Subject: Transfer vehicle for our pallet warehouses

We build automated pallet warehouses and need a rail guided transfer vehicle: a low shuttle that is guided by rail, stops between two stations and passes a pallet sideways. We would build 60 a year in our own workshop, each with one starter bay of rail. The bay may be 6 m long overall and must give at least 2 m of travel.

It carries 1,000 kg at 1.5 m/s. Pallets are 1,200 x 1,000 and 1,200 x 1,200 mm, to EN 13698 where that applies. They arrive with a 1,200 mm side leading and their bottom boards parallel to it. Our stations stand on both sides of the lane, 1,550 mm apart face to face. They carry the pallet 555 mm above the floor and run at 12 m/min, so the vehicle must match both. Please keep the gap to each station under 60 mm. A full pallet rolling on from either side must not tip the vehicle.

Keep it under 2.2 m long, so that two can work at neighbouring stations, and under 600 kg empty. Later lines will have curves of 4 m radius. The concrete floors are dry and dusty and wave by up to 8 mm either way. The vehicle works 20 hours a day with no break for charging; each lane has a 400 V three-phase feed with 16 A. People cross the lane, so it must stop for them by itself, and it must survive running into the end of the rail loaded at full speed.

Our workshop does sheet metal, welding and machining. There is no money for moulds or casting patterns, and the press brake has only a standard gooseneck punch. We aim at a build cost of 30,000 euros for a vehicle with its bay.

Regards,
Head of projects

The designer's answer:

**What the brief works out to**

I take 500 kg empty, so 1,500 kg loaded. Speeding up at 0.5 m/s² needs 750 N, and rolling at 2% needs 294 N: about 1,050 N, or 130 N m on a 250 mm wheel. The hardest cases are a full pallet at the edge of the deck and a run into the end of the rail.

**Keeping the weight off the rail**

1. *One guide rail, with the load on the floor.* Two running rails would have to carry 1.5 t and be levelled along the whole lane. A single rail that only steers can be a hollow aluminium extrusion, 60 x 50 mm, on a post every 1.1 m. This serves the price most.

2. *Support wheels outboard of the rail.* Seen from the front, the rail lies 410 mm right of the body's centre, and the end sprockets stand at 684 mm. With wheels inboard of the rail, say at 265 mm, a pallet at the edge tips with 9.8 kN x 0.42 m = 4.1 kN m against 4.9 kN x 0.265 m = 1.3 kN m. So the right wheels go to 555 mm and the left ones to 535 mm.

3. *Casters on the left, steered pairs on the right.* A caster with 45 mm of trail would hit the rail: it reaches 45 + 75 = 120 mm, and the rail is 115 away. The right pairs therefore have no trail. A tie rod from each guide truck turns its pair by 0.7 of the truck's angle. On a 4 m curve the trucks turn 10.4 degrees and the forks 6.7 or 7.9; their paths ask for 7.0 or 7.5.

4. *Four rollers on each truck.* They grip the rail head from both sides, and the inner two are set in slots. All six swivels share one housing, pin and bearing set.

**Grip from one driven wheel**

5. *A sprung drive wheel midway between the trucks.* A rigid wheel would lift off a wavy floor. This one sits on a welded swing arm with 10 mm of travel each way, pressed down with 3.3 kN by two springs and the arm's weight. It runs 160 mm from the body's centre, so full pull loads each truck with only 1,400 x 160 / 1,450 = 154 N.

6. *A low arm pivot.* At 60 mm high and 450 mm from the axle, 1,400 N of pull takes 1,400 x 60 / 450 = 187 N off the tyre. It then needs friction of 1,400 / 3,113 = 0.45.

7. *Motor.* 2.2 kW at 1,440 rpm through 12.5:1 gives 115 rpm, or 1.5 m/s, and 175 N m against the 130 needed.

**Passing a pallet whose boards lie crosswise**

8. *Two chains, not rollers.* The boards lie parallel to rollers and would drop between them. Two 12B-1 chains, 1,000 mm apart, cross every board. They slide on polyethylene strips, with their tops at 555 mm.

9. *Drive.* At friction 0.2 the pallet needs 1,960 N x 0.052 m = 102 N m. A 0.75 kW gearmotor at 38:1 gives 175 N m and 12 m/min. One 35 mm shaft drives both strands, so they cannot skew the pallet.

10. *Beams.* Each is a folded 4 mm channel, 96 mm wide. One leg is 120 mm deep and the other 104, to clear the gooseneck punch.

11. *Guides 1,230 mm apart.* In a buffer stop the pallet presses on one with about 9 kN. Steel feet 20 mm thick, on welded lugs of 20 mm, are to keep the strand upright. Each sees 9 x 0.2 / 2 = 0.9 kN m, about 190 MPa against 225, so feet, bolts and welds still need a full calculation.

**A light frame for a low deck**

12. *Box section, 100 x 50 x 5 mm, under 3 mm skins.* A 15 mm plate of the body's size would weigh 250 kg alone. The deck's risers stand near the wheels, at most 117 mm away. With a centred pallet a cross member sees about 0.3 kN m, about 9 MPa on 32.5 cm³. The frame on only two wheel pairs is still to be calculated.

**Power, people and the end of the rail**

13. *A conductor bar, not a battery.* Twenty hours at an average of perhaps 1 kW is 20 kWh, some 160 kg of cells, which breaks the mass limit. The four-pole bar clips to the rail posts. The collector hangs on the front truck and so follows the rail.

14. *Stopping for people.* Each end has a laser scanner with a 2 m field at full speed and, as a backup only at the creep of 0.3 m/s, a foam safety edge. At 1,400 N of grip the loaded vehicle stops in 1.5² / (2 x 0.93) = 1.2 m, plus reaction.

15. *Hydraulic buffers with 150 mm of stroke.* The vehicle brings 1.69 kJ and the drive adds 0.21. A plain spring would peak at 2 x 1.9 / 0.15 = 25 kN; the hydraulic buffer holds about 15 kN.

**How it is made**

- Skins, trays, beams and guides: laser-cut S235, folded where they turn a corner. Bends stay open to the punch, and threads go in the sheet or in rivet nuts.
- Chassis, swing arm, forks and end stops: sawn tube or laser-cut plate, welded, then coated or plated.
- Pins, drive axle, housings and sprockets: turned, with teeth and keyways machined. The cross shaft is ground from bright bar.
- Risers and rail posts: sawn aluminium bar.
- Bought: gearmotors, chains, bearings, wheels with cast-on polyurethane, buffers, scanners, inverters, conductor bar, collector and axle stands. None needs a mould or pattern of ours.

**Cables**

Power rises from the collector to a main switch sunk in the left side, then to the front bay with breaker, contactors and safety relay. The rear bay holds the inverters and a fan. A duct under the frame joins them, with split entry frames at both ends. Leads to the moving trucks and swing arm have slack.

**Assembly and service**

1. Weld and coat the chassis; fit the bays' fittings, switchgear and panels.
2. Build the drive on its swing arm; pin it in and set the springs.
3. Bolt up swivels, trucks, forks and wheels.
4. Close the covers; mount the far strand, cross shaft, conveyor drive and near strand; join the chains.
5. Add lids, guides and sensors.
6. Anchor the rail, roll the vehicle on and fit the end stops.

The centre cover lifts out above the travel drive. To change the drive wheel, the vehicle hangs from four lifting points of 750 kg each, with the feed locked off, the collector's shoes drawn out of the bar and its side panels off. Before anyone reaches under it, it is set down on four axle stands of 2 t each, under the outer girders at 400 mm, which leaves room for the 250 mm wheel. A set of stands is to come with each vehicle, but isn't in the model yet.

**Check against the brief**

- Payload, 1,000 kg: met. On a level floor a wheel pair carries up to about 3.2 kN, but a pallet at the deck's edge briefly puts up to 6 kN on a standing pair. The wheels are therefore ordered for 3.5 kN each at 1.5 m/s: 6 / 2 = 3 kN, and a sixth more because the vehicle is not yet weighed. Common polyurethane wheels of 125 x 28 mm, at 4.9 kN a pair, would be a fifth over their rating. On 150 x 28 mm the load is 3,500 / (150 x 28) = 0.83 N/mm², and a Vulkollan tread usually takes about 1.
- Speed, 1.5 m/s, and conveyor, 12 m/min: met.
- Chain height, 555 mm: met. Gap to stations: met, 45 mm each side with a deck of 1,461 mm.
- Pallet sizes: both fit, with 15 mm at each end of the 1,200 mm side. EN 13698-2 covers only the 1,200 x 1,000 mm one; how its boards and blocks sit on the chains is to be checked. The overhang beams stand 1,080 mm apart, so a centred square pallet cuts both; stopping it in place is to be tested. One cut beam alone shows a pallet out of place: a square one more than (1,200 - 1,080) / 2 = 60 mm off, a 1,000 mm one more than 40.
- Tipping: missed from both sides. The vehicle does not overturn, but from the left the pallet (0.8 kN m) and the sprung drive wheel (2.3) together outweigh the vehicle's 2.6. The right side can rise until the suspension meets its 10 mm stop; how far it does is to be tested. The left casters must move outward: at 640 mm, with the idlers drawn out to 641 mm by their take-up, the sum is 0.0 + 2.6 = 2.6 against 3.1, as long as the casters trail in line when the pallet comes. A wider frame and the margin on an 8 mm hump, which adds 0.46 x 0.8 = 0.4, have to be worked out. So has the casters' room to swing: the left station's face stands 706 + 45 = 751 mm from the body's centre, and 751 - 640 - 123 = -12 mm, so they would strike it unless their reach shrinks by more than that. From the right the sum is 1.27 + 1.30 = 2.57 against 2.72 on a level floor, but an 8 mm hump adds 0.46 x 0.395 = 0.18 and makes it 2.75: missed there too. The right wheels must also move outward; how far has to be worked out.
- Length: met, 1,980 mm over the safety edges. Mass: about 500 kg estimated, to be weighed.
- Bay: met, 5.2 m long with about 2.2 m of travel clear of the overtravel flags.
- Curves of 4 m: the geometry suits; to be tested, as the starter bay is straight.
- Floor waves of 8 mm: to be tested. Trucks and drive wheel follow 10 mm either way, but in an 8 mm dip the tyre loses 0.46 kN and full pull needs friction of 0.53. The four wheel pairs sit on a rigid frame, so one can lift and leave its load to others. Two pairs may then carry (14.7 - 2.84) / 2 = 5.9 kN each, against the 7 they are rated for.
- Supply: met for one vehicle, about 9 A of the 16. Even both motors' peaks, 8.2 + 3 A, and about 1 A for the 24 V supply make only 12. Two vehicles that speed up together on one lane could draw 2 x (8.2 + 1) = 18 A, so their starts must be staggered. No charging: met. Wear at 20 hours a day: to be tested.
- Stopping for people: to be tested, above all the friction of 0.45 on dusty concrete. The scanners' field is then set to the longest stop measured there, with reaction and a margin, even if it grows beyond 2 m. Its plane lies 40 mm over the rail and meets it 2.3 m out at 1 degree of pitch, so a longer field is to be checked on the waves.
- End impact: to be tested. The buffer, rated 3.4 kJ, takes the 1.9 kJ, but it stands 385 mm off centre, so each truck also presses on the rail with 15 x 0.385 / 1.45 = 4 kN.
- Moulds and casting patterns: none. The rail's hollow section may still need an extrusion die, which is not costed. Before release it must be priced, or the rail changed to a stock section.
- Cost: not costed, so the 30,000 euros are not shown; parts and workshop hours at 60 a year must first be added up. The unloaded rail, folded sheet, shared swivels and catalogue drives serve it.
- Open weakness: after a reversal the loaded casters can take 500 N to swing round. That leaves about 600 N, or 0.4 m/s²; the buyer has yet to say if this is quick enough.

I have not yet put the left casters' new place and shorter reach, or the right wheels' new place, into the model that follows. This, the strength calculations still open, the choice of rail section and a scanner field set to the measured stop hold up its release.

design.py (build123d, millimetres) builds the pieces and their assembly, and ends with product, the parts list, where each made piece names the folder of its shop programs. Its other words: bodies: what moves as one, the first standing still; joins: how the copies of a body hold; joints: a tree, each at 0 in the pose drawn; stops: copies that meet at the end of a range; loops: pins that close a linkage; couples: gears, screws, belts and cables; followers: pushed along until they touch; rolls: how it runs on the floor; springs: their two ends; cables: drawn only; order: each copy with the way it comes from, and how far; show: about six seconds of the product at work; along: threaded on before the wire is fixed; pushed: stays until it is moved on; part_of: the larger machine; carries: the load of its use; yearly: how many are made in a year; spec: the ratings, loads, sizes and flows of such a product; drives: what moves each axis; tools: tool points with their payload; tolerances: datums, sizes and fits that matter, by piece. Part 1 of 6:

FILE: design.py
"""Rail guided transfer vehicle: a floor-running pallet shuttle with a two-strand chain conveyor, on one bay of its guide rail."""
import math

from build123d import *


X, Y, Z = Vector(1, 0, 0), Vector(0, 1, 0), Vector(0, 0, 1)
BOTH = (-1, 1)
FRONT, REAR = BOTH
EDGE = 0.5  # lead-in on turned corners
PITCH = {3: 0.5, 4: 0.7, 5: 0.8, 6: 1, 8: 1.25, 10: 1.5, 12: 1.75, 14: 2, 16: 2}
CORE = {3: 2.5, 4: 3.3, 5: 4.2, 6: 5, 8: 6.8, 10: 8.5, 12: 10.2, 14: 12}
CLEAR = {3: 3.4, 4: 4.5, 5: 5.5, 6: 6.6, 8: 9, 10: 11, 12: 13.5, 14: 16, 16: 17.5}
KEYWAY, SHAFT_PLAY = 3.3, 0.04  # DIN 6885 depth in a hub; shafts are h8
SINK = 2.24  # ISO 10642 head, times the thread
RIVET_NUT = {4: (6, 8), 5: (7, 9)}  # hole, and length when set
DOWEL_D = 8

# Body
HALF_W, HALF_L, SKIRT_Z, DECK_Z, SKIN = 605, 880, 180, 360, 3
CORNER_X, CORNER_ANGLE = 190, 30
CORNER_Y = CORNER_X * math.tan(math.radians(CORNER_ANGLE))
CORNER_R = 5
NOSE_Y, SEAM, PANEL_HOLE = 450, 1.5, 6.5
LID_X, LID_Y, LID_T, LID_LAP = (-290, 380), (620, 870), 3, 22
LID_SCREWS = [(LID_X[0] + 11 + k * (LID_X[1] - LID_X[0] - 22) / 4, y) for k in range(5) for y in (LID_Y[0] + 11, LID_Y[1] - 11)]
GASKET_T, NUT_HEAD = 3, (10, 2)  # a lid squeezes its foam gasket down to the heads of its rivet nuts
LID_Z = DECK_Z + NUT_HEAD[1]
KNOB_AT = (0, 665)
HANDLE_AT, HANDLE_SPAN = (-430, 120), 160
CUPS, CUP_D, CUP_DEPTH = [(s * 160, 105) for s in BOTH], 48, 22
LEDGE_W = 40
WELL_Y = -200
FACE_Z, BUTTON_D = 278, 22.3  # IEC 60947-5-1 panel hole
GUARD_W, GUARD_DEPTH, THIN = 90, 40, 2
DISPLAY_AT, DISPLAY, DISPLAY_SCREWS = (-200, 264), (138, 84, 10), (-62, 62)
SOUNDER_X, AERIAL_X = -200, 200
RESET_Y = -570  # in the left side, clear of the track and of both scanners' fields
SWITCH_Y, SWITCH, SWITCH_WINDOW, SWITCH_DEPTH = -660, (56, 64), 76, 32  # the main switch lies sunk in the left side
SWITCH_BOX, SWITCH_BOX_SCREWS = (80, 100, 3, 6), [(a * 32, b * 32) for a in BOTH for b in BOTH]  # its sealed box: side, length, wall and end wall
GLAND_D, GLAND_THREAD, GLAND_H, GLAND_OFFSET, MAINS_D = 20, 8, 25, 16, 10
# The safety edge spans the body and gives 70 before a leg meets steel; from the creep of 0.3 m/s the loaded vehicle stops in 65
EDGE_Z, EDGE_H, EDGE_DEPTH, EDGE_SCREWS, EDGE_LEAD_X = 192, 35, 110, (-300, 0, 300), 60
LAMP_Z, LAMP_ALONG, LAMP_BAR, LAMP_PITCH, LAMP, LAMP_SCREWS = 265, 120, (18, 70), 40, (152, 104, 15), (-44, 44)
LENS_T, LENS_RISE, LAMP_BAR_R = 3, 4, 4

# Chassis
TUBE_W, TUBE_H, TUBE_WALL, TUBE_R = 50, 100, 5, 8
FRAME_TOP, FRAME_X = DECK_Z - SKIN, HALF_W - SKIN
FRAME_Z = FRAME_TOP - TUBE_H
TUBE_Z = FRAME_Z + TUBE_H / 2
STRAND_Y = 500
INNER_Y, OUTER_Y = STRAND_Y - TUBE_W / 2, STRAND_Y + TUBE_W / 2
SIDE_X, LEFT_X, RIGHT_X = FRAME_X - TUBE_W / 2, -315, 280
GIRDER_HOLES, GIRDER_ROW, CENTRE_HOLES = (-400, 0, 400), 11, (-250, 250)
PLATE, PAD_W, PAD_L = 15, 92, 140
PAD_Z = FRAME_Z - PLATE
STRIKER_Y, STRIKER_H = HALF_L - SKIN - PLATE, 90
LUG_W, LUG_L, LUG_T, FOOT_BOLTS = 70, 110, 20, (78, 113)
BASE_T, BASE_Y, BASE_LEAD = 8, (WELL_Y, 455), (340, 40)
DUCT_X, DUCT_W, DUCT_H, DUCT_WINDOW = -162, 206, 26, (230, 430)
TRAY_X, TRAY_Z = (LEFT_X + TUBE_W / 2, 335), 200
BAY_OPENING = (LID_X[0] + LID_LAP, TRAY_X[1] - 5), (LID_Y[0] + LID_LAP, LID_Y[1] - LID_LAP)
ENTRY_Z, ENTRY_PITCH, ENTRY_SCREWS = 241, 17, (-106, 106)
ENTRY_CABLES, ARM_CABLES = (6, 6, 10, 10, 6, 7, 5, 7, 6, 5, 6), 3  # the first three come from the swing arm and enter the rear bay only
ENTRY_WAYS = len(ENTRY_CABLES)
CLAMP_Y, CLAMP_SCREWS = 445, (-76, -60)
SUPPLY_Y, SUPPLY_Z, CLIP_X, CLIP_SCREWS = -728, 188, (-255, 135), (-12, 12)
GROMMET_HOLE, GROMMET_BORE, GROMMET_Z = 26, 20, 230
SEALS = {"Tray": [(6, -4, 0), (4, 4, 0)], "Lamp": [(4, 0, 0)], "Supply": [(10, 4, 0), (4, -5, -4), (4, -5, 4)], "Earth": [(4, -5, -3), (4, 5, -3), (4, 0, 5)],
         "Motor": [(8, -4.5, 0), (6, 4, 4), (6, 4, -4)], "Deck": [(5, 0, -5), (5, -4, 3), (5, 4, 3)],
         "Monitor": [(4, -4, 0), (4, 4, 0)]}  # the cables that each sealing grommet is pierced for: diameter and place
FLOOR_LEADS, DECK_LEAD = [(-20, 590), (215, 590)], (100, 590)
BACK_LEAD_X, LEFT_LEAD_Y, RIGHT_LEAD_Y, MONITOR_LEAD_Y = 272, 600, 835, -560
EARTH_AT = (155, 565)
FAN_AT, FAN, FAN_PITCH = (590, 285), 80, 71.5
FAN_SCREWS = [(s * FAN_PITCH / 2, s * FAN_PITCH / 2) for s in BOTH]
FILTER_AT, FILTER, GRILLE_T, LOUVRE, LOUVRE_ROWS = (-180, 730), (92, 12), 3, (56, 6), range(-30, 31, 10)
GRILLE_HOOK = (20, 1.5, 0.6, 2.5)  # width, thickness, barb and its height

# Guide rail
RAIL_X, RAIL_W, RAIL_H, RAIL_TOP, RAIL_L = 410, 60, 50, 130, 4700
RAIL_WALL, RAIL_WEB, RAIL_R = 10, 6, (2, 4)
POST_Y, POST, POST_BOLTS = [1100 * k for k in range(-2, 3)], (50, 70), (-20, 20)
SOLE_T, SOLE_X, SOLE_W, ANCHORS = 8, (-120, 30), 90, [(-98, -24), (-98, 24)]
POST_H = RAIL_TOP - RAIL_H - SOLE_T
BAR_Z, BAR_H, BAR_W, BAR_L, POLE_PITCH, GROOVE = 46, 50, 20, 4500, 12, (7, 9)  # conductor bar
POLES = [POLE_PITCH * (k - 1.5) for k in range(4)]
BAR_HANGER, BAR_HOOK = (8, 30, 4), (4, 2)  # the hanger's back, width and jaw; width and depth of its hooks
BAR_X = RAIL_X - POST[0] / 2 - BAR_HANGER[0] - BAR_W
TAPE_X, TAPE_L = (14, 28), 4400
FEED, RAIL_EARTH_Y = (36, 120), 2230
# Four swivelling lifting points of 750 kg. Two of them may take all: 280 kg each on sling legs of 3 m, which clear the side guides
EYES, EYE_THREAD, EYE_BOLT_L, EYE_SLEEVE_D = [(LEFT_X, 720), (RAIL_X, 815)], 12, 125, 22

# End stops
# 1,500 kg at 1.5 m/s, with the drive still pushing, bring 1.9 kJ: 15 kN over the buffer's stroke, and 12 kN on each of the stand's front anchors
BUFFER_X, BUFFER_Y, BUFFER_D, BUFFER_L, BUFFER_STROKE, BUFFER_HEAD, BUFFER_NUT = RAIL_X - TUBE_W / 2, 2085, 64, 245, 150, (48, 20), (76, 10)
STOP_Y, STOP_W, STOP_LUG, STOP_BOLTS = RAIL_L / 2, 110, (50, 80, 8), (-60, -25)
STAND_W, STAND_Y, STAND_ANCHORS, GUSSET = 220, (-15, 245), [(s * 85, y) for s in BOTH for y in (35, 215)], (8, 200, 330)
TRAVEL = BUFFER_Y - HALF_L - PLATE
OVERTRAVEL, FLAG, FLAG_SCREWS = 1100, (44, 260, 55), (-100, 100)  # from here on a flag hangs beside the leading truck's switch

# Wheels, rollers and swivels
B6004, B6204, B6207 = (20, 27, 42, 12), (20, 28.6, 47, 14), (35, 47, 72, 17)  # bore, inner ring, outside, width
PIN_D, PIN_HEAD, PIN_FLATS, PIN_THREAD, BUSH_D, BUSH_L, RING_L, SHOULDER = 20, (27, 5), 24, 27, 27, 32, 4, 3
# Four twin wheels. The left pairs are casters: loaded and broadside, they ask 500 N of the drive on a floor with friction 0.8
WHEEL_D, WHEEL_W, WHEEL_HUB_D, TRAIL, CASTER_X = 150, 2 * B6004[3] + RING_L, 126, 45, (-535, 555)
ROLLER_D, ROLLER_W, ROLLER_HUB_D = 80, 30, 62
ROLLER_HUB_W = 2 * B6204[3] + RING_L
GRIP = 0.02  # interference of a bearing's outer ring, N7
FORK_T, FORK_PLAY, FORK_PLATE = 8, 0.4, (96, (-76, 62))  # the pin's nut draws the play out of the fork
FORK_GAP = 2 * WHEEL_W + 3 * RING_L + FORK_PLAY
FORK_W = FORK_GAP + 2 * FORK_T
TOE_Y, TOE_Z, TOE_W, TOE_DEPTH = 56, 20, 74, 26  # foot guard ahead of the wheels
# The pairs beside the rail have no trail and never swing round: each truck steers its own by a tie rod, at 0.7 of its angle.
# In a curve of 3.4 m radius they stand at 8 or 9 degrees, within half a degree of their path, and clear the rail by 25
STEERED_TOE_Y, STEER_ARM, STEER_BOSS, STEER_PIN = 86, 96, 14, (-44, 44)  # the lever on the fork, and the pin on the truck
ROD_END, ROD_END_BALL, ROD_END_SPACER, TIE_ROD_L = (24, 9, 36, 12.5, 16), (16, 12), (12, 8.2, 5), 160  # DIN ISO 12240-4 K, M8: head, width, length, shank and thread
SWIVEL_Z, FLANGE_D, FLANGE_T, SPIGOT_L, SWIVEL_NECK = 170, 80, 10, 6, 2
SWIVEL_BOLTS = [(a * 21, b * 21) for a in BOTH for b in BOTH]
HOUSING_Z = SWIVEL_Z + FLANGE_T + SWIVEL_NECK
HOUSING_H, HOUSING_D, HOUSING_BORE, RACE_GAP, RACE_D, LOCK_D = PAD_Z - HOUSING_Z, 88, 63, 10, 45, 30
RACES = 2 * B6207[3] + RACE_GAP
HOUSING_BOLTS, HOUSING_DOWELS, DOWEL_SLIP = [(a * 30, b * 48) for a in BOTH for b in BOTH], [(0, b * 58) for b in BOTH], 8.2
TRUCK_Y, TRUCK_T, TRUCK_RIM = 725, 20, 22
STACK = ROLLER_HUB_W + BUSH_L + TRUCK_T
SQUEEZE, ROLLER_SETTING = 0.2, 3  # of each tyre on the rail; the inner rollers are set to it in slots
ROLLER_X, ROLLER_Y = (RAIL_W + ROLLER_D) / 2 - SQUEEZE, 67
ROLLERS = [(a * ROLLER_X, b * ROLLER_Y) for a in BOTH for b in BOTH]
ROLLER_REACH, ROLLER_ANGLE = math.hypot(ROLLER_X, ROLLER_Y), math.degrees(math.atan2(ROLLER_Y, ROLLER_X))
LIMIT_D, LIMIT_L = 20, PAD_Z - SWIVEL_Z - 5
LIMIT_ANGLE = 2 * math.degrees(math.asin((LIMIT_D + 24) / 4 / ROLLER_REACH))  # the pin meets the flat of an M16 nut
TRUCK_SWING = ROLLER_ANGLE - LIMIT_ANGLE
FLOAT = 10  # a wavy floor lifts and lowers a truck against the rail; guard, switch and collector allow this much each way
SWEEP_Y, SWEEP_Z, SWEEP_W, SWEEP_SIDE, SWEEP_TAB, SWEEP_GAP, SWEEP_SCREWS = 133, 90, 236, 70, (80, 69), 5, [(s * 24, 76) for s in BOTH]  # roller guard
SWEEP_NOTCH = RAIL_TOP + FLOAT + 3
# The overtravel switch looks sideways under the rail, so the rollers set its gap: 4 of an assured 6.5. It sees the flag from 16 too low to 15 too high
PROBE_X, PROBE_Z, PROBE_D, PROBE_L = RAIL_W / 2 + 4, 50, 18, 65
PROBE_BRACKET_X, PROBE_BRACKET_W, PROBE_BRACKET_T, PROBE_SCREWS = 50, 40, 4, [(76, s * 10) for s in BOTH]
HANGER_X, HANGER_W, HANGER_T, HANGER_BOLTS = RAIL_X - 143, 80, 5, [(-70, s * 22) for s in BOTH]
COLLECTOR_Z, COLLECTOR_BOLTS, COLLECTOR_SETTING = 50, (-28, 28), 8  # its screws above the shoes, and their slots each way
COLLECTOR_T, CARRIAGE_T, ARM_TRAVEL, SHOE, SHOE_Y, SHOE_PLAY = 18, 38, (-15, 8), (6, 60, 4), 42, 1
HOLDER_X, HOLDER_L = (-9, -5, 3), 156  # a shoe holder's back, shoulder and tongue, from the bar's face
READER, READER_Y, READER_BOLTS, READER_WINDOW = (72, 36, 22), 108, (-28, -4), 18

# Travel drive
DRIVE_X, DRIVE_D, DRIVE_W, DRIVE_HUB_D, DRIVE_BOSS = RAIL_X - 250, 250, 80, 200, (70, 90)
DRIVE_Z = DRIVE_D / 2
LIGHTENING_D, LIGHTENING_R = 25, 70
AXLE_D, AXLE_X, AXLE_KEY = 40, (-245, 120), (12, 8, 80)  # DIN 6885 key; 43 MPa on the hub at rated torque
AXLE_PLAY, HUB_GRIP, HUB_LEAD = 0.01, 0.03, 0.5  # the axle is h6, and p6 under the wheel, which is pressed on against a collar
SPACER_D = 50
# The low pivot lets the rated pull of 1,400 N take only 190 N off the tyre, which then grips at friction 0.45
ARM_GAP, ARM_PIVOT, ARM_LIFT, ARM_EYE = 96, (-450, 60), 10, 32
ARM_OUT = ARM_GAP / 2 + PLATE
ARM_SWING = math.degrees(math.asin(ARM_LIFT / -ARM_PIVOT[0]))
TAIL_Y, TAIL_Z, TAIL, TIE_AT, TIE_H = 220, 134, (146, 70), (-170, 115), 60
ARM_OUTLINE = [(ARM_PIVOT[0] - ARM_EYE, ARM_PIVOT[1] - ARM_EYE), (ARM_PIVOT[0] + ARM_EYE, ARM_PIVOT[1] - ARM_EYE), (-100, 65), (100, 65), (262, 95), (262, TAIL_Z), (170, TAIL_Z),
               (100, 185), (-100, 185), (ARM_PIVOT[0] - ARM_EYE, ARM_PIVOT[1] + ARM_EYE)]
PIVOT_BUSH, BUSH_GRIP, ARM_PLAY = (24, 28, 2), 0.04, 0.5  # seat, flange, flange thickness
LUG_X = ARM_OUT + PIVOT_BUSH[2] + ARM_PLAY
UCFL208 = dict(bore=40, span=144, length=175, width=100, boss=96, flange=15, depth=36, total=51, ring=53, bolt=14)
SPRING_X, SPRING_D, SPRING_WIRE, SPRING_L, SPRING_FREE, SPRING_COILS = 30, 50, 6, 130, 195, 12  # 12.9 N/mm each: 3.3 kN on the tyre with the arm's weight
SEAT_D, SEAT_T, SEAT_SPIGOT, SEAT_BORE, SPANNER_HOLES = 54, 6, (36, 12), 18, (5, 14)
SPRING_Z = TAIL_Z + PLATE + SEAT_T
BRIDGE_Z, ROD_L = 325, 250
TAIL_LIFT = ARM_LIFT * (TAIL_Y - ARM_PIVOT[0]) / -ARM_PIVOT[0] + 0.25
GEARBOX_X, QUILL, SHRINK_DISC = -165, (50, 35), (90, 24)  # the disc shrinks the gearbox's plain hollow shaft onto the axle
TORQUE_X, TORQUE_Y, TORQUE_LUG, TORQUE_ARM, TORQUE_BUFFER, TORQUE_WASHER = -25, -120, 16, (60, 20), (40, 13, 20), (37, 13, 3)
TORQUE_Z = DRIVE_Z - TORQUE_LUG / 2 - TORQUE_BUFFER[2]
BRAKE_L, BRAKE_SEAT, BRAKE_HUB, BRAKE_KEY = 50, 15, (30, 24), (5, 5, 20)  # DIN 6885 key
STIRRUP_OUT, STIRRUP_T, STIRRUP_W, RELEASE_SWITCH, RELEASE_SCREWS = 12, 5, 16, (44, 30, 16), [(-48, s * 9) for s in BOTH]  # the hand release, and the switch that watches it
ENCODER, ENCODER_SEAT, ENCODER_HUB, ENCODER_GRIP, ENCODER_KEY = (58, 38), 12, (22, 44), 7, (4, 4, 20)  # DIN 6885 key
# An encoder rides on its stub. A coupling of spring steel only keeps it from turning, and gives to offset, run-out and the rotor's growth
COUPLING_H, COUPLING_T, COUPLING_W, ENCODER_SCREWS = 14, 0.4, 16, [(0, s * 38) for s in BOTH]
TRAVEL_MOTOR = dict(box=170, box_l=140, d=180, length=230, core=100, shaft=28, brake=130, ratio=12.5)

# Conveyor
LINK, CHAIN_ROLLER, CHAIN_GAP, CHAIN_PLATE = 19.05, 12.07, 11.68, (16.1, 1.8)  # ISO 606 12B-1
TEETH, PINION_TEETH, TOOTH_W, HUB_L, PINION_HUB_L, HUB_D, HUB_ROOT_R = 17, 13, 11, 24, 45, 56, 1
SHAFT_X, SHAFT_Z, SHAFT_D, SHAFT_KEY, PINION_KEY = 684, 495, 35, (10, 8, 32), (10, 8, 56)  # DIN 6885 keys; 72 MPa on the long one at rated torque
STRAND_LINKS, DRIVE_LINKS, DRIVE_SLOPE, DRIVE_CHAIN_Y = 68.5, 13.5, 17, 416
IDLER_X, IDLER_HUB_D, TAKE_UP = SHAFT_X - STRAND_LINKS * LINK, 70, (-20, 10)  # enough to take out two links
PITCH_R = LINK / 2 / math.sin(math.pi / TEETH)
CHAIN_TOP = SHAFT_Z + PITCH_R + CHAIN_PLATE[0] / 2
MOTOR_X = SHAFT_X - DRIVE_LINKS * LINK * math.cos(math.radians(DRIVE_SLOPE))
MOTOR_Z = SHAFT_Z - DRIVE_LINKS * LINK * math.sin(math.radians(DRIVE_SLOPE))
MOTOR_Y, MOTOR_HEIGHT, MOTOR_TOP, MOTOR_FEET = 360, 115, 80, [(a * 88, -b) for a in BOTH for b in (25, 135)]
BASE_TOP = MOTOR_Z - MOTOR_HEIGHT
DECK_MOTOR = dict(box=146, box_l=160, d=146, length=200, core=76, shaft=20, brake=110, ratio=38)
BEAM_X, BEAM_Z, BEAM_W, BEAM_T, BEAM_R = (-552, 615), (390, 510), 96, 4, 5
SHORT_LEG = 104  # a beam's far leg clears the gooseneck punch
CHANNEL_W, CHANNEL_H, STRIP_W, RIB_W, STRIP_SCREWS = 40, 22, 35, 10.5, (-30, 90)
STRIP_Z = BEAM_Z[1] + THIN
RISER_X, RISER_W, RISER_TOP, RISER_BOLTS, RISER_BOLT_Z = (-418, 500), 60, 427, (-18, 18), 416
SLEEVE_D = 8
FOOT_T, FOOT_Y, FOOT_SCREWS, SLIDER_T, SLIDER_SCREWS = 20, (-46, 132), (-26, 26), 8, (-22, 22)  # foot and lug hold a strand upright when the pallet meets its guide
END_T, END_TOP, IDLER_PLATE_X, DRIVE_PLATE_X = 10, 538, (-700, -380), (464, 749)
END_OUT = BEAM_W / 2 + END_T
TIE_X, TIE_Z, TIE_D = 505, 480, 22
PLATE_DOWELS = [(480, 455), (600, 455)]  # reamed through the inner head plate and its beam together
LOCK_WASHER = (16.6, 10.7, 2.5)
SBLF207 = dict(bore=35, span=100, length=130, width=89, boss=80, flange=13, depth=22, total=36.5, ring=47, bolt=10)  # compact cast-iron flange unit
COLLAR, JACK_X, JACK_L, JACK_BLOCK, JACK_OUT, JACK_SCREWS = (36, 18), -592, 60, (16, 24, 50), 11, (-17, 17)
CAP_X, CAP_Z, CAP_L, HEAD_CAP_L, CAP_SCREW, CAP_SCREW_Z = (-706, 755), (400, 546), 46, 100, 26, (424, 522)
GUIDE_Y, GUIDE_Z, GUIDE_L, GUIDE_T, GUIDE_LIP, FLARE_L, FLARE_ANGLE, GUIDE_BOLT_Z = 115, (526, 602), 1200, 5, 35, 55, 20, 560
BRACKET_X, BRACKET_W, BRACKET_FOOT, BRACKET_Z = (-260, 350), 20, 30, (464, 495, 521, 578)
MAST_X, MAST_Y, MAST_Z, MAST_W, MAST_FOOT, MAST_BOLTS = 540, 250, (400, 478, 720), 20, 22, (415, 442)
# The overhang beams lie 111 over the chains, in the cross boards of an EN 13698 pallet; a row of holes sets them 10 higher or lower
EYE, EYE_Z, EYE_LENS, EYE_SCREWS, EYE_ROW = (18, 22, 66), 681, (14, -15), (4, 24), range(-6, 35, 10)
REFLECTOR, REFLECTOR_Z = (32, 34, 84), 645
HEAD, HEAD_X, HEAD_Z, HEAD_SCREWS = (104, 28, 64), (-288, 368), 428, (-44, 44)
BEAM_COVER_X, BEAM_COVER_Z = (-205, 280), (394, 498)
BEAM_COVER_SCREWS = [(x + s * 12, z + k * 12) for x, s in zip(BEAM_COVER_X, (1, -1)) for z, k in zip(BEAM_COVER_Z, (1, -1))]
HAND_HOLE, HAND_HOLES = (100, 30), [(x, 443) for x in (-110, 190)]  # under the cover, to see and oil the returning chain
HOOD_X, HOOD, HOOD_Z, HOOD_SCREWS, HOOD_SCREW_Z = {FRONT: 350, REAR: 30}, (190, 71, 135), 400, (-76, 76), 460
FEELER, FEELER_Z, FEELER_SCREWS = (44, 22, 50), 470, (-15, 15)
CASE_Y, CASE_DEPTH, CASE_HOLE, PILLAR_D, CASE_STUDS = 392, 47, 62, 14, [(625, 472), (688, 415)]
CASE_OUTLINE = [(522, 385), (748, 385), (748, 545), (590, 545), (522, 500)]
MOTOR_SETTING, GUARD_GAP = 6, 3  # each way, to tension the drive chain; cowl and guard end this far over the deck
COWL_Y, COWL_W, COWL_SCREWS = (315, 434), 164, [(-40, -25), (40, -25)]

# Electrical bays
MOUNT_D, MOUNT_H = 20, 15
PANEL_X, PANEL_Y, PANEL_Z, PANEL_T = (-255, 320), (650, 825), TRAY_Z + THIN + MOUNT_H, 4
PANEL_TOP = PANEL_Z + PANEL_T
MOUNTS = [(x, y) for x in (PANEL_X[0] + 12, PANEL_X[1] - 12) for y in (PANEL_Y[0] + 12, PANEL_Y[1] - 12)]
DIN_Y, DIN_X, DIN_SCREWS = 742, (-245, 310), (-232, 30, 297)  # EN 60715 top-hat rail 35 x 7.5
DIN_GEAR = {"Controller": (-178, 130, 100, 75), "Safety relay": (-74, 68, 100, 112), "Terminal block": (-10, 50, 60, 45), "Power supply": (50, 60, 120, 108),
            "Contactor": (110, 45, 80, 90), "Circuit breaker": (220, 54, 90, 70)}  # x, width, length, height
CONTACTOR_PITCH = 49
PANEL_GEAR = {"Travel inverter": (-135, 750, 170, 124, 112), "Conveyor inverter": (25, 750, 120, 110, 105), "Radio": (185, 800, 100, 36, 28),
              "Terminal strip": (290, 738, 36, 90, 30)}  # x, y, width, length, height
BOARD_AT, BOARD, BOARD_HOLE, SPACER_H = (180, 712), (150, 100, 1.6), 3.2, 10
BOARD_HOLES = [(a * (BOARD[0] / 2 - 5), b * (BOARD[1] / 2 - 5)) for a in BOTH for b in BOTH]
BOARD_PLUGS = {"supply": (-52, -42), "travel brake": (-30, -42), "conveyor brake": (-12, -42), "front lamps": (6, -42), "rear lamps": (24, -42), "sounder": (42, -42),
               "controller": (-38, 42), "left eye": (8, 42), "right eye": (27, 42), "feeler": (46, 42)}
SCANNER_AT, SCANNER, SCANNER_STUDS = (-70, 832), (80, 35, 70, 50), [(-26, -22), (26, -22), (0, 26)]  # body side and height, window diameter and height
# A scanner stands on three levelling studs and looks out 10 under the bumper. Its plane lies 40 over the rail, which takes 1 degree of pitch to meet at the field's end
SCAN_Z, STUD_L, STUD_DEPTH = 170, 30, 10
SCANNER_Z = SCAN_Z - SCANNER[1] - SCANNER[3] / 2
SHELF_Z, SHELF_T, SHELF_Y, SCANNER_SCREWS = SCANNER_Z - 10, 4, (-87, -52, 40), [(s * 28, -74) for s in BOTH]
RESISTOR = (30, 370, 60)


def at(x, y, z, way=Z, across=None):
    """A place whose z axis points along way."""
    return Location(Plane((x, y, z), x_dir=across or (Y if abs(way.X) > 0.99 else X), z_dir=way))


def on(z, points):
    return [(x, y, z) for x, y in points]


def block(xs, ys, zs, mode=Mode.ADD):
    with Locations((min(xs), min(ys), min(zs))):
        Box(*(abs(b - a) for a, b in (xs, ys, zs)), align=Align.MIN, mode=mode)


def about(size, middle=0):
    return middle - size / 2, middle + size / 2


def rod(d, z0, z1, mode=Mode.ADD):
    with Locations((0, 0, (z0 + z1) / 2)):
        Cylinder(d / 2, abs(z1 - z0), mode=mode)


def holes(d, depth, points, way=Z):
    """Holes from a face that looks along way."""
    with Locations(*[at(*p, way) for p in points]):
        rod(d, -depth, 0, Mode.SUBTRACT)


def tapped(size, depth, points, way=Z):
    """Blind threads, drilled three pitches deeper."""
    holes(size, depth, points, way)
    holes(CORE[size], depth + 3 * PITCH[size], points, way)


def countersunk(size, depth, points, way=Z):
    with Locations(*[at(*p, way) for p in points]):
        CounterSinkHole(CLEAR[size] / 2, SINK * size / 2, depth, 90)


def turn_at(points, k):
    """The sine of the left turn that a chain of points takes at its point k."""
    a, b, c = (Vector(points[(k + i) % len(points)]) for i in (-1, 0, 1))
    return (b - a).normalized().cross((c - b).normalized()).Z


def corner(sketch, point):
    return sketch.vertices().sort_by_distance(point)[0]


def half_section(points, edge=EDGE):
    """The half section of a turned piece through (diameter, z) points, anticlockwise, with its square outside corners broken."""
    points = [(d / 2, z) for d, z in points]
    with BuildSketch(Plane.XZ) as section:
        Polygon(*points, align=None)
        if edge:
            chamfer([corner(section, p) for k, p in enumerate(points) if p[0] and turn_at(points, k) > 0.99], edge)
    return section.sketch


def folded(points, t, r, plane):
    """The section of a bent sheet: one face runs through the points, the metal lies on their left, r is the inside radius."""
    line = [Vector(p) for p in points]
    lefts = [Z.cross(b - a).normalized() for a, b in zip(line, line[1:])]
    other = [p + (a + b) * (t / (1 + a.dot(b))) for p, a, b in zip(line, [lefts[0], *lefts], [*lefts, lefts[-1]])]
    with BuildSketch(plane) as section:
        Polygon(*[(p.X, p.Y) for p in line + other[::-1]], align=None)
        for k in range(1, len(line) - 1):
            inside, outside = (other[k], line[k]) if turn_at(points, k) > 0 else (line[k], other[k])
            fillet(corner(section, inside), r)
            fillet(corner(section, outside), r + t)
    return section.sketch


def flange(start, end, height, t, r, angle=90, relief=1):
    """Folds a flange up from the edge start to end of a sheet that lies on z = 0, on the left of that edge."""
    along = (Vector(end) - Vector(start)).normalized()
    knee, turn = (r + t) * math.tan(math.radians(angle / 2)), math.radians(angle)
    plane = Plane(Vector(end) - along * relief, x_dir=along.cross(Z), z_dir=-along)
    section = folded([(-t, 0), (knee, 0), (knee + height * math.cos(turn), height * math.sin(turn))], t, r, plane)
    extrude(section, (Vector(end) - Vector(start)).length - 2 * relief, dir=-along)


def outline(points, radius=0, plane=Plane.XY):
    with BuildSketch(plane) as shape:
        Polygon(*(points if sum(turn_at(points, k) for k in range(len(points))) > 0 else points[::-1]), align=None)
        if radius:
            fillet(shape.vertices(), radius)
    return shape.sketch


def panel(xs, ys, radius=3, plane=Plane.XY):
    return outline([(min(xs), min(ys)), (max(xs), min(ys)), (max(xs), max(ys)), (min(xs), max(ys))], radius, plane)


def slots(length, width, depth, places):
    """Round-ended slots along the x of each place, cut down from it."""
    with BuildSketch(*[Plane(p) for p in places]) as cut:
        SlotOverall(length, width)
    extrude(cut.sketch, -depth, mode=Mode.SUBTRACT)


def ring(outside, bore, length, edge=EDGE):
    with BuildPart() as piece:
        revolve(half_section([(bore, 0), (outside, 0), (outside, length), (bore, length)], edge), Axis.Z)
    return piece.part


def keyway(bore, key, z0, z1):
    """A hub's keyway to DIN 6885, on +x."""
    block((0, bore / 2 + KEYWAY), about(key[0]), (z0, z1), Mode.SUBTRACT)


def key_seats(d, seats):
    for key, z in seats:
        slots(key[2], key[0], 5, [at(d / 2, 0, z, X, Z)])


# ---- Chassis ----

def box_section():
    with BuildSketch(Plane.YZ) as section:
        RectangleRounded(TUBE_W, TUBE_H, TUBE_R)
        RectangleRounded(TUBE_W - 2 * TUBE_WALL, TUBE_H - 2 * TUBE_WALL, TUBE_R - TUBE_WALL, mode=Mode.SUBTRACT)
    return section.sketch


def make_cross_member():
    with BuildPart() as tube:
        extrude(box_section(), FRAME_X, both=True)
        holes(9, TUBE_WALL, [(0, 0, -TUBE_H / 2)], -Z)  # vent
    return tube.part


def make_girder():
    with BuildPart() as tube:
        extrude(box_section(), INNER_Y, both=True)
        holes(5, TUBE_WALL, [(x, s * GIRDER_ROW, TUBE_H / 2) for x in GIRDER_HOLES for s in BOTH] + [(x, -GIRDER_ROW, TUBE_H / 2) for x in CENTRE_HOLES])
        holes(5, TUBE_WALL, [(x, TUBE_W / 2, 0) for x in GIRDER_HOLES], Y)
    return tube.part


def outrigger(end_y, eye_y):
    with BuildPart() as tube:
        extrude(box_section(), end_y - OUTER_Y)
        holes(EYE_SLEEVE_D, TUBE_H, [(eye_y - OUTER_Y, 0, TUBE_H / 2)])
    return tube.part


def make_eye_sleeve():
    """Keeps a lifting eye's nut from crushing the box section."""
    return ring(EYE_SLEEVE_D - 0.1, CLEAR[EYE_THREAD], TUBE_H)


def make_nose_girder():
    return outrigger(HALF_L - SKIN, EYES[0][1])


def make_truck_girder():
    return outrigger(STRIKER_Y, EYES[1][1])


def make_striker():
    """One caps a truck girder behind the skirt; its twin outside meets the buffer."""
    with BuildPart() as plate:
        extrude(panel(about(TUBE_W), about(STRIKER_H), TUBE_R), PLATE)
    return plate.part


def make_caster_pad():
    with BuildPart() as pad:
        extrude(panel(about(PAD_W), about(PAD_L), 8), PLATE)
        holes(10, PLATE, on(PLATE, HOUSING_BOLTS))
        holes(DOWEL_D, PLATE, on(PLATE, HOUSING_DOWELS))
    return pad.part


def make_truck_pad():
    w, l, tip = PAD_W / 2, PAD_L / 2, ROLLER_REACH + 18
    with BuildPart() as pad:
        extrude(outline([(-w, -l), (-18, -tip), (18, -tip), (w, -l), (w, l), (-w, l)], 8), PLATE)
        holes(10, PLATE, on(PLATE, [*HOUSING_BOLTS, (0, -ROLLER_REACH)]))
        holes(DOWEL_D, PLATE, on(PLATE, HOUSING_DOWELS))
    return pad.part


def make_deck_lug():
    with BuildPart() as lug:
        extrude(panel(about(LUG_W), (TUBE_W / 2, TUBE_W / 2 + LUG_L), 8), LUG_T)
        holes(10, LUG_T, [(0, y, LUG_T) for y in FOOT_BOLTS])
    return lug.part


def make_pivot_lug():
    """Wraps the lower inner corner of the front cross member."""
    (y, z), top = ARM_PIVOT, FRAME_TOP - TUBE_R
    with BuildPart() as lug:
        extrude(outline([(TUBE_R - OUTER_Y, FRAME_Z), (y - ARM_EYE, z - ARM_EYE), (y + ARM_EYE, z - ARM_EYE), (y + ARM_EYE, FRAME_Z), (y, top), (-INNER_Y, top), (-INNER_Y, FRAME_Z)],
                        TUBE_R), PLATE)
        holes(PIN_D, PLATE, [(y, z, PLATE)])
    return lug.part


def make_spring_bridge():
    with BuildPart() as bridge:
        extrude(panel((LEFT_X + TUBE_W / 2, RIGHT_X - TUBE_W / 2), about(TAIL[1]), 4), PLATE)
        holes(12, PLATE, [(DRIVE_X + s * SPRING_X, 0, PLATE) for s in BOTH])
    return bridge.part


def make_motor_base():
    with BuildPart() as base:
        extrude(panel((RIGHT_X + TUBE_W / 2, SIDE_X - TUBE_W / 2), BASE_Y, 6), BASE_T)
        slots(CLEAR[10] + 2 * MOTOR_SETTING, CLEAR[10], BASE_T, [at(MOTOR_X + x, MOTOR_Y + y, BASE_T) for x, y in MOTOR_FEET])
        holes(GROMMET_HOLE, BASE_T, on(BASE_T, [BASE_LEAD]))
    return base.part


def channel(width, height):
    return folded([(-width / 2, height), (-width / 2, 0), (width / 2, 0), (width / 2, height)], THIN, THIN, Plane.YZ)


def make_cable_duct():
    with BuildPart() as duct:
        extrude(channel(DUCT_W, DUCT_H), STRAND_Y + 12, both=True)
        extrude(panel(DUCT_WINDOW, (28, DUCT_W / 2 - 12), 8), THIN, mode=Mode.SUBTRACT)
        holes(CLEAR[4], THIN, [(CLAMP_Y, -x, THIN) for x in CLAMP_SCREWS])
    return duct.part


FILTERS = [at(TRAY_X[1], *FAN_AT, X), at(*FILTER_AT, TRAY_Z, -Z)]  # the rear bay's air outlet and inlet


def bay_tray(end):
    """The floor and three walls of an electrical bay; the skirt closes its outer side and the nose top is its roof. Corners and seams are welded shut.
    The front bay sheds its 40 W through its walls; only the rear one, with the inverters, is ventilated."""
    left, right = TRAY_X[0] + 2 * THIN, TRAY_X[1] - 2 * THIN
    back, nose = OUTER_Y + 2 * THIN, HALF_L - SKIN
    walls = [(left, end * nose), (left, end * back), (right, end * back), (right, end * nose)][::end]
    lead_z = GROMMET_Z - TRAY_Z
    with BuildPart() as tray:
        extrude(outline(walls), THIN)
        for start, stop in zip(walls, walls[1:]):
            flange(start, stop, FRAME_TOP - TRAY_Z, THIN, THIN)
        holes(CLEAR[6], THIN, [(x, end * y, THIN) for x, y in (*MOUNTS, EARTH_AT)])
        holes(RIVET_NUT[5][0], THIN, [(SCANNER_AT[0] + x, end * (SCANNER_AT[1] + y), THIN) for x, y in SCANNER_SCREWS])
        holes(GROMMET_HOLE, THIN, [(x, end * y, THIN) for x, y in FLOOR_LEADS])
        slots(ENTRY_WAYS * ENTRY_PITCH + 8, 22, THIN, [at(DUCT_X, end * OUTER_Y, ENTRY_Z - TRAY_Z, -end * Y)])
        holes(RIVET_NUT[4][0], THIN, [(DUCT_X + x, end * OUTER_Y, ENTRY_Z - TRAY_Z) for x in ENTRY_SCREWS], -end * Y)
        holes(GROMMET_HOLE, THIN, [(TRAY_X[0], end * LEFT_LEAD_Y, lead_z)], -X)
        holes(GROMMET_HOLE, THIN, [(TRAY_X[1], end * RIGHT_LEAD_Y, lead_z)], X)
        if end == FRONT:
            holes(CLEAR[4], THIN, [(x, SUPPLY_Y + y, THIN) for x in CLIP_X for y in CLIP_SCREWS])
            holes(GROMMET_HOLE, THIN, [(TRAY_X[0], MONITOR_LEAD_Y, lead_z)], -X)
        else:
            holes(GROMMET_HOLE, THIN, [(BACK_LEAD_X, OUTER_Y, lead_z)], -Y)
            for vent in (Pos(0, 0, -TRAY_Z) * place for place in FILTERS):
                slots(*LOUVRE, THIN, [vent * Pos(0, y) for y in LOUVRE_ROWS])
                with Locations(vent):
                    holes(CLEAR[4], THIN, on(0, FAN_SCREWS))
    return tray.part


def make_front_tray():
    return bay_tray(FRONT)


def make_rear_tray():
    return bay_tray(REAR)


# ---- Skin ----

NOSE = [(HALF_W, NOSE_Y), (HALF_W, HALF_L - CORNER_Y), (HALF_W - CORNER_X, HALF_L), (CORNER_X - HALF_W, HALF_L), (-HALF_W, HALF_L - CORNER_Y), (-HALF_W, NOSE_Y)]


def lamp_place(side, end):
    """The middle of a corner lamp on the skirt's outer face, z looking out."""
    turn = math.radians(CORNER_ANGLE)
    along, out = Vector(side * math.cos(turn), -end * math.sin(turn), 0), Vector(side * math.sin(turn), end * math.cos(turn), 0)
    return at(*(Vector(side * (HALF_W - CORNER_X), end * HALF_L, LAMP_Z) + along * LAMP_ALONG), out, Z.cross(out))


def edge_places(end):
    """The safety edge's screws on the skirt's outer face, z looking out."""
    return [at(x, end * HALF_L, EDGE_Z, end * Y) for x in EDGE_SCREWS] + [lamp_place(side, end) * Pos(0, EDGE_Z - LAMP_Z) for side in BOTH]


def lamp_bars(plane, play=0):
    with BuildSketch(plane) as bars:
        with GridLocations(LAMP_PITCH, 0, 4, 1):
            RectangleRounded(LAMP_BAR[0] - play, LAMP_BAR[1] - play, LAMP_BAR_R - play / 2)
    return bars.sketch


def nose_skirt(end):
    out, y = end * Y, end * HALF_L
    with BuildPart() as skirt:
        extrude(folded([(end * a, end * b) for a, b in NOSE], SKIN, CORNER_R, Plane.XY.offset(SKIRT_Z)), FRAME_TOP - SKIRT_Z, dir=Z)
        for place in (lamp_place(side, end) for side in BOTH):
            extrude(lamp_bars(Plane(place)), -SKIN, mode=Mode.SUBTRACT)
            with Locations(place):
                holes(CLEAR[4], SKIN, [(0, v, 0) for v in LAMP_SCREWS])
        holes(BUTTON_D, SKIN, [(x, y, FACE_Z) for x in ((0,) if end == FRONT else (0, SOUNDER_X, AERIAL_X))], out)
        with Locations(*edge_places(end)):
            rod(CLEAR[5], -SKIN, 0, Mode.SUBTRACT)
        holes(9, SKIN, [(EDGE_LEAD_X, y, EDGE_Z)], out)
        if end == FRONT:
            holes(3, SKIN, [(DISPLAY_AT[0] + x, y, DISPLAY_AT[1]) for x in DISPLAY_SCREWS], out)
            holes(20, SKIN, [(DISPLAY_AT[0], y, DISPLAY_AT[1])], out)
            holes(BUTTON_D, SKIN, [(-HALF_W, RESET_Y, FACE_Z)], -X)
            extrude(panel(about(SWITCH_WINDOW, SWITCH_Y), about(SWITCH_WINDOW, FACE_Z), 6, Plane.YZ.offset(-HALF_W)), SKIN, mode=Mode.SUBTRACT)
    return skirt.part


def make_front_skirt():
    return nose_skirt(FRONT)


def make_rear_skirt():
    return nose_skirt(REAR)


def make_nose_top():
    with BuildPart() as top:
        with BuildSketch() as plan:
            Polygon(*NOSE, align=None)
            fillet([corner(plan, p) for p in NOSE[1:-1]], CORNER_R + SKIN)
        extrude(amount=SKIN / 2, both=True)
        extrude(panel(*BAY_OPENING, 8), SKIN, both=True, mode=Mode.SUBTRACT)
        holes(RIVET_NUT[5][0], SKIN, on(SKIN / 2, LID_SCREWS))
        holes(CLEAR[EYE_THREAD], SKIN, on(SKIN / 2, EYES))
        holes(CLEAR[12], SKIN, [(x, STRAND_Y + y, SKIN / 2) for x in RISER_X for y in FOOT_BOLTS])
        holes(GROMMET_HOLE, SKIN, on(SKIN / 2, [DECK_LEAD]))
    return top.part


def make_bay_lid():
    with BuildPart() as lid:
        extrude(panel(LID_X, LID_Y, 8), LID_T / 2, both=True)
        holes(CLEAR[6], LID_T, on(LID_T / 2, [*LID_SCREWS, KNOB_AT]))
    return lid.part


def make_lid_gasket():
    with BuildPart() as gasket:
        extrude(panel(LID_X, LID_Y, 8), GASKET_T / 2, both=True)
        extrude(panel(*BAY_OPENING, 8), GASKET_T, both=True, mode=Mode.SUBTRACT)
        holes(NUT_HEAD[0] + 1, GASKET_T, on(GASKET_T / 2, LID_SCREWS))
    return gasket.part


def make_cover_ledge():
    with BuildPart() as ledge:
        extrude(panel((LEFT_X + TUBE_W / 2, RIGHT_X - TUBE_W / 2), about(LEDGE_W)), SKIN)
    return ledge.part


def make_side_panel():
    with BuildPart() as side:
        extrude(panel(about(2 * (NOSE_Y - SEAM)), (SKIRT_Z, FRAME_TOP), 2), SKIN)
        holes(PANEL_HOLE, SKIN, [(x, FRAME_Z + TUBE_H / 2, SKIN) for x in GIRDER_HOLES])
    return side.part


LEFT_COVER_SCREWS = [(x, y) for x in (-SIDE_X - GIRDER_ROW, LEFT_X - GIRDER_ROW) for y in GIRDER_HOLES]
CENTRE_COVER_SCREWS = [(x, y) for x in (LEFT_X + GIRDER_ROW, RIGHT_X - GIRDER_ROW) for y in (*GIRDER_HOLES, *CENTRE_HOLES)]
RIGHT_COVER_SCREWS = [(x, y) for x in (RIGHT_X + GIRDER_ROW, SIDE_X + GIRDER_ROW) for y in GIRDER_HOLES]
HANDLE_SCREWS = [(HANDLE_AT[0] + s * HANDLE_SPAN / 2, HANDLE_AT[1]) for s in BOTH]


def make_left_cover():
    with BuildPart() as cover:
        extrude(panel((-HALF_W, LEFT_X - SEAM / 2), about(2 * (NOSE_Y - SEAM)), 2), SKIN)
        holes(PANEL_HOLE, SKIN, on(SKIN, LEFT_COVER_SCREWS))
        holes(CLEAR[6], SKIN, on(SKIN, HANDLE_SCREWS))
        slots(150, 7, SKIN, [at(HANDLE_AT[0] - 10, y, SKIN) for y in range(-330, -120, 25)])  # vents the braking resistor
    return cover.part


def make_centre_cover():
    """Lies on two girders and two ledges; lifted out by its grips, it bares the travel drive and its springs."""
    with BuildPart() as cover:
        extrude(panel((LEFT_X + SEAM / 2, RIGHT_X - SEAM / 2), about(2 * (NOSE_Y - SEAM)), 2), SKIN)
        holes(PANEL_HOLE, SKIN, on(SKIN, CENTRE_COVER_SCREWS))
        holes(CUP_D, SKIN, on(SKIN, CUPS))
    return cover.part


def make_right_cover():
    """The conveyor's gearmotor stands in its window; behind that it is the floor of the drive chain's guarding."""
    with BuildPart() as cover:
        extrude(panel((RIGHT_X + SEAM / 2, HALF_W), about(2 * (NOSE_Y - SEAM)), 2), SKIN)
        extrude(panel((RIGHT_X + TUBE_W / 2, SIDE_X - TUBE_W / 2), (WELL_Y, MOTOR_Y + 4)), SKIN, mode=Mode.SUBTRACT)
        holes(PANEL_HOLE, SKIN, on(SKIN, RIGHT_COVER_SCREWS))
    return cover.part


def make_switch_well():
    with BuildPart() as well:
        extrude(channel(GUARD_W, SWITCH_DEPTH), GUARD_W / 2, both=True)
        holes(BUTTON_D, THIN, [(0, 0, THIN)])
        holes(CLEAR[4], THIN, on(THIN, SWITCH_BOX_SCREWS))
    return well.part


def make_lamp_lens():
    with BuildPart() as lens:
        extrude(panel(about(LAMP[0]), about(LAMP[1]), 4), -LENS_T)
        extrude(lamp_bars(Plane.XY, 1), LENS_RISE)
        holes(CLEAR[5], LENS_T, [(0, v, 0) for v in LAMP_SCREWS])
    return lens.part


def make_button_guard():
    with BuildPart() as guard:
        extrude(channel(GUARD_W, GUARD_DEPTH), GUARD_W / 2, both=True)
        fillet(guard.edges().filter_by(Axis.Y).group_by(Axis.Z)[-1], 15)
        holes(BUTTON_D, THIN, [(0, 0, THIN)])
    return guard.part


# ---- Wheels, swivels and guide trucks ----

def headed_pin(grip, d=PIN_D - 0.02):
    """A shoulder pin with an M16 end; its head bears on z = 0 and has two flats to hold it by."""
    head, high = PIN_HEAD
    with BuildPart() as pin:
        revolve(half_section([(0, -high), (head, -high), (head, 0), (d, 0), (d, grip), (13, grip), (13, grip + 4), (16, grip + 5.5), (16, grip + PIN_THREAD - 1.5),
                              (13, grip + PIN_THREAD), (0, grip + PIN_THREAD)]), Axis.Z)
        block(about(PIN_FLATS), about(head + 2), (-high, grip + PIN_THREAD), Mode.INTERSECT)
    return pin.part


AXLE_GRIP, IDLER_GRIP, PIVOT_GRIP = STACK - 2, 2 * (END_OUT + COLLAR[1]) - 2, 2 * (LUG_X + PLATE)


def make_axle_pin():
    return headed_pin(AXLE_GRIP)


def make_idler_pin():
    return headed_pin(IDLER_GRIP)


def make_pivot_pin():
    return headed_pin(PIVOT_GRIP, PIN_D - 0.06)


def make_spacer_bush():
    return ring(BUSH_D, PIN_D + 0.2, BUSH_L)


def make_spacer_ring():
    return ring(BUSH_D, PIN_D + 0.2, RING_L)


def bearing_seats(race):
    """The bore of a hub on two bearings with a spacer ring between them, from its top face down."""
    seat, bore, w = race[2] - GRIP, race[2] - 2 * SHOULDER, RING_L / 2
    return [(seat, w + race[3]), (seat, w), (bore, w), (bore, -w), (seat, -w), (seat, -w - race[3])]


def make_fork_plate():
    with BuildPart() as plate:
        extrude(panel(about(FORK_PLATE[0]), FORK_PLATE[1], 6), -FORK_T)
        holes(PIN_D + 0.3, FORK_T, [(0, 0, 0)])
        holes(CLEAR[8], FORK_T, on(0, SWIVEL_BOLTS))
    return plate.part


def make_fork_cheek():
    top = SWIVEL_Z - FORK_T - WHEEL_D / 2
    with BuildPart() as cheek:
        with BuildSketch() as side:
            Polygon((-25, -24), (16, -24), (TRAIL + TOE_Y - TOE_DEPTH - 2, top), (-25, top), align=None)
            fillet(side.vertices().group_by(Axis.Y)[0], 20)
            Circle(PIN_D / 2 + 0.15, mode=Mode.SUBTRACT)
        extrude(amount=FORK_T)
    return cheek.part


def make_steered_plate():
    """A fork's plate with a lever toward the rail."""
    w, l, tip = FORK_PLATE[0] / 2, STEERED_TOE_Y + 6, STEER_ARM + STEER_BOSS
    with BuildPart() as plate:
        extrude(outline([(w, -l), (w, l), (-w, l), (-w, 2 * STEER_BOSS), (-tip, STEER_BOSS), (-tip, -STEER_BOSS), (-w, -2 * STEER_BOSS), (-w, -l)], 6), -FORK_T)
        holes(PIN_D + 0.3, FORK_T, [(0, 0, 0)])
        holes(CLEAR[8], FORK_T, on(0, SWIVEL_BOLTS))
        holes(ROD_END_SPACER[1], FORK_T, [(-STEER_ARM, 0, 0)])
    return plate.part


def make_steered_cheek():
    top, half = SWIVEL_Z - FORK_T - WHEEL_D / 2, STEERED_TOE_Y - TOE_DEPTH - 6
    with BuildPart() as cheek:
        with BuildSketch() as side:
            Polygon((-20, -24), (20, -24), (half, top), (-half, top), align=None)
            fillet(side.vertices().group_by(Axis.Y)[0], 20)
            Circle(PIN_D / 2 + 0.15, mode=Mode.SUBTRACT)
        extrude(amount=FORK_T)
    return cheek.part


def make_foot_guard():
    w = TOE_W / 2
    with BuildPart() as guard:
        extrude(folded([(w, -TOE_DEPTH), (w, 0), (-w, 0), (-w, -TOE_DEPTH)], SKIN, SKIN, Plane.XY), SWIVEL_Z - FORK_T - TOE_Z, dir=Z)
    return guard.part

def make_swivel_housing():
    seat, low, high = B6207[2] - GRIP, B6207[3], B6207[3] + RACE_GAP
    with BuildPart() as housing:
        revolve(half_section([(seat, 0), (HOUSING_D, 0), (HOUSING_D, HOUSING_H - FLANGE_T), (PAD_L, HOUSING_H - FLANGE_T), (PAD_L, HOUSING_H), (seat, HOUSING_H),
                              (seat, high), (HOUSING_BORE, high), (HOUSING_BORE, low), (seat, low)]), Axis.Z)
        block(about(PAD_W), about(PAD_L + 2), (0, HOUSING_H), Mode.INTERSECT)
        holes(CLEAR[10], FLANGE_T, on(HOUSING_H, HOUSING_BOLTS))
        holes(DOWEL_SLIP, FLANGE_T, on(HOUSING_H, HOUSING_DOWELS))
    return housing.part


SWIVEL_SEAT = FLANGE_T + SWIVEL_NECK + RACES - 2
SWIVEL_END = SWIVEL_SEAT + 15


def make_swivel_pin():
    neck, seat = FLANGE_T + SWIVEL_NECK, B6207[0]
    with BuildPart() as pin:
        revolve(half_section([(0, -SPIGOT_L), (PIN_D - 0.1, -SPIGOT_L), (PIN_D - 0.1, 0), (FLANGE_D, 0), (FLANGE_D, FLANGE_T), (RACE_D, FLANGE_T), (RACE_D, neck), (seat, neck),
                              (seat, SWIVEL_SEAT), (LOCK_D - 2.4, SWIVEL_SEAT), (LOCK_D - 2.4, SWIVEL_SEAT + 3), (LOCK_D, SWIVEL_SEAT + 4.2), (LOCK_D, SWIVEL_END - 1.2),
                              (LOCK_D - 2.4, SWIVEL_END), (0, SWIVEL_END)]), Axis.Z)
        holes(8, FLANGE_T, on(FLANGE_T, SWIVEL_BOLTS))
    return pin.part


def make_race_spacer():
    return ring(RACE_D, B6207[0] + 0.2, RACE_GAP)


def make_truck_plate():
    with BuildPart() as plate:
        extrude(panel(about(2 * (ROLLER_X + TRUCK_RIM)), about(2 * (ROLLER_Y + TRUCK_RIM)), TRUCK_RIM), -TRUCK_T)
        holes(PIN_D + 0.05, TRUCK_T, on(0, [(0, 0), *ROLLERS[2:]]))
        slots(PIN_D + ROLLER_SETTING, PIN_D + 0.4, TRUCK_T, [at(x, y, 0) for x, y in ROLLERS[:2]])
        holes(CLEAR[8], TRUCK_T, on(0, SWIVEL_BOLTS))
        tapped(6, 12, [(x, end * y, 0) for end in BOTH for x, y in SWEEP_SCREWS])
        tapped(6, 12, on(-TRUCK_T, PROBE_SCREWS), -Z)
        holes(8, TRUCK_T, on(0, HANGER_BOLTS) + [(STEER_PIN[0], end * STEER_PIN[1], 0) for end in BOTH])
    return plate.part


def make_limit_pin():
    with BuildPart() as pin:
        revolve(half_section([(0, -LIMIT_L), (LIMIT_D, -LIMIT_L), (LIMIT_D, 0), (7.6, 0), (7.6, 3), (10, 4.2), (10, PLATE - 2.2), (7.6, PLATE - 1), (0, PLATE - 1)]), Axis.Z)
        holes(CLEAR[5], LIMIT_D, [(LIMIT_D / 2, 0, -20)], X)  # for a tommy bar
    return pin.part


def make_roller_guard():
    """Lies with its face on z = 0; y is the height. It straddles the rail ahead of the rollers; the rear one carries the code reader over a window."""
    w, top, notch, (tab, reach) = SWEEP_W / 2 - 2 * SKIN, SWIVEL_Z - SKIN, RAIL_W / 2 + SWEEP_GAP, SWEEP_TAB
    with BuildPart() as guard:
        extrude(panel((-w, w), (SWEEP_Z, top), 0), SKIN)
        extrude(panel((-notch, notch), (0, SWEEP_NOTCH), 2), SKIN, mode=Mode.SUBTRACT)
        flange((w, SWEEP_Z), (w, top), SWEEP_SIDE, SKIN, SKIN, relief=0)
        flange((-w, top), (-w, SWEEP_Z), SWEEP_SIDE, SKIN, SKIN, relief=0)
        flange((tab / 2, top), (-tab / 2, top), reach, SKIN, SKIN, relief=0)
        holes(CLEAR[6], SKIN, [(x, SWIVEL_Z + SKIN, SWEEP_Y - y) for x, y in SWEEP_SCREWS], Y)
        holes(READER_WINDOW, SKIN, [(sum(TAPE_X) / 2, SWIVEL_Z + SKIN, SWEEP_Y - READER_Y)], Y)
        holes(4, SKIN, [(x, SWIVEL_Z + SKIN, SWEEP_Y - READER_Y) for x in READER_BOLTS], Y)
    return guard.part
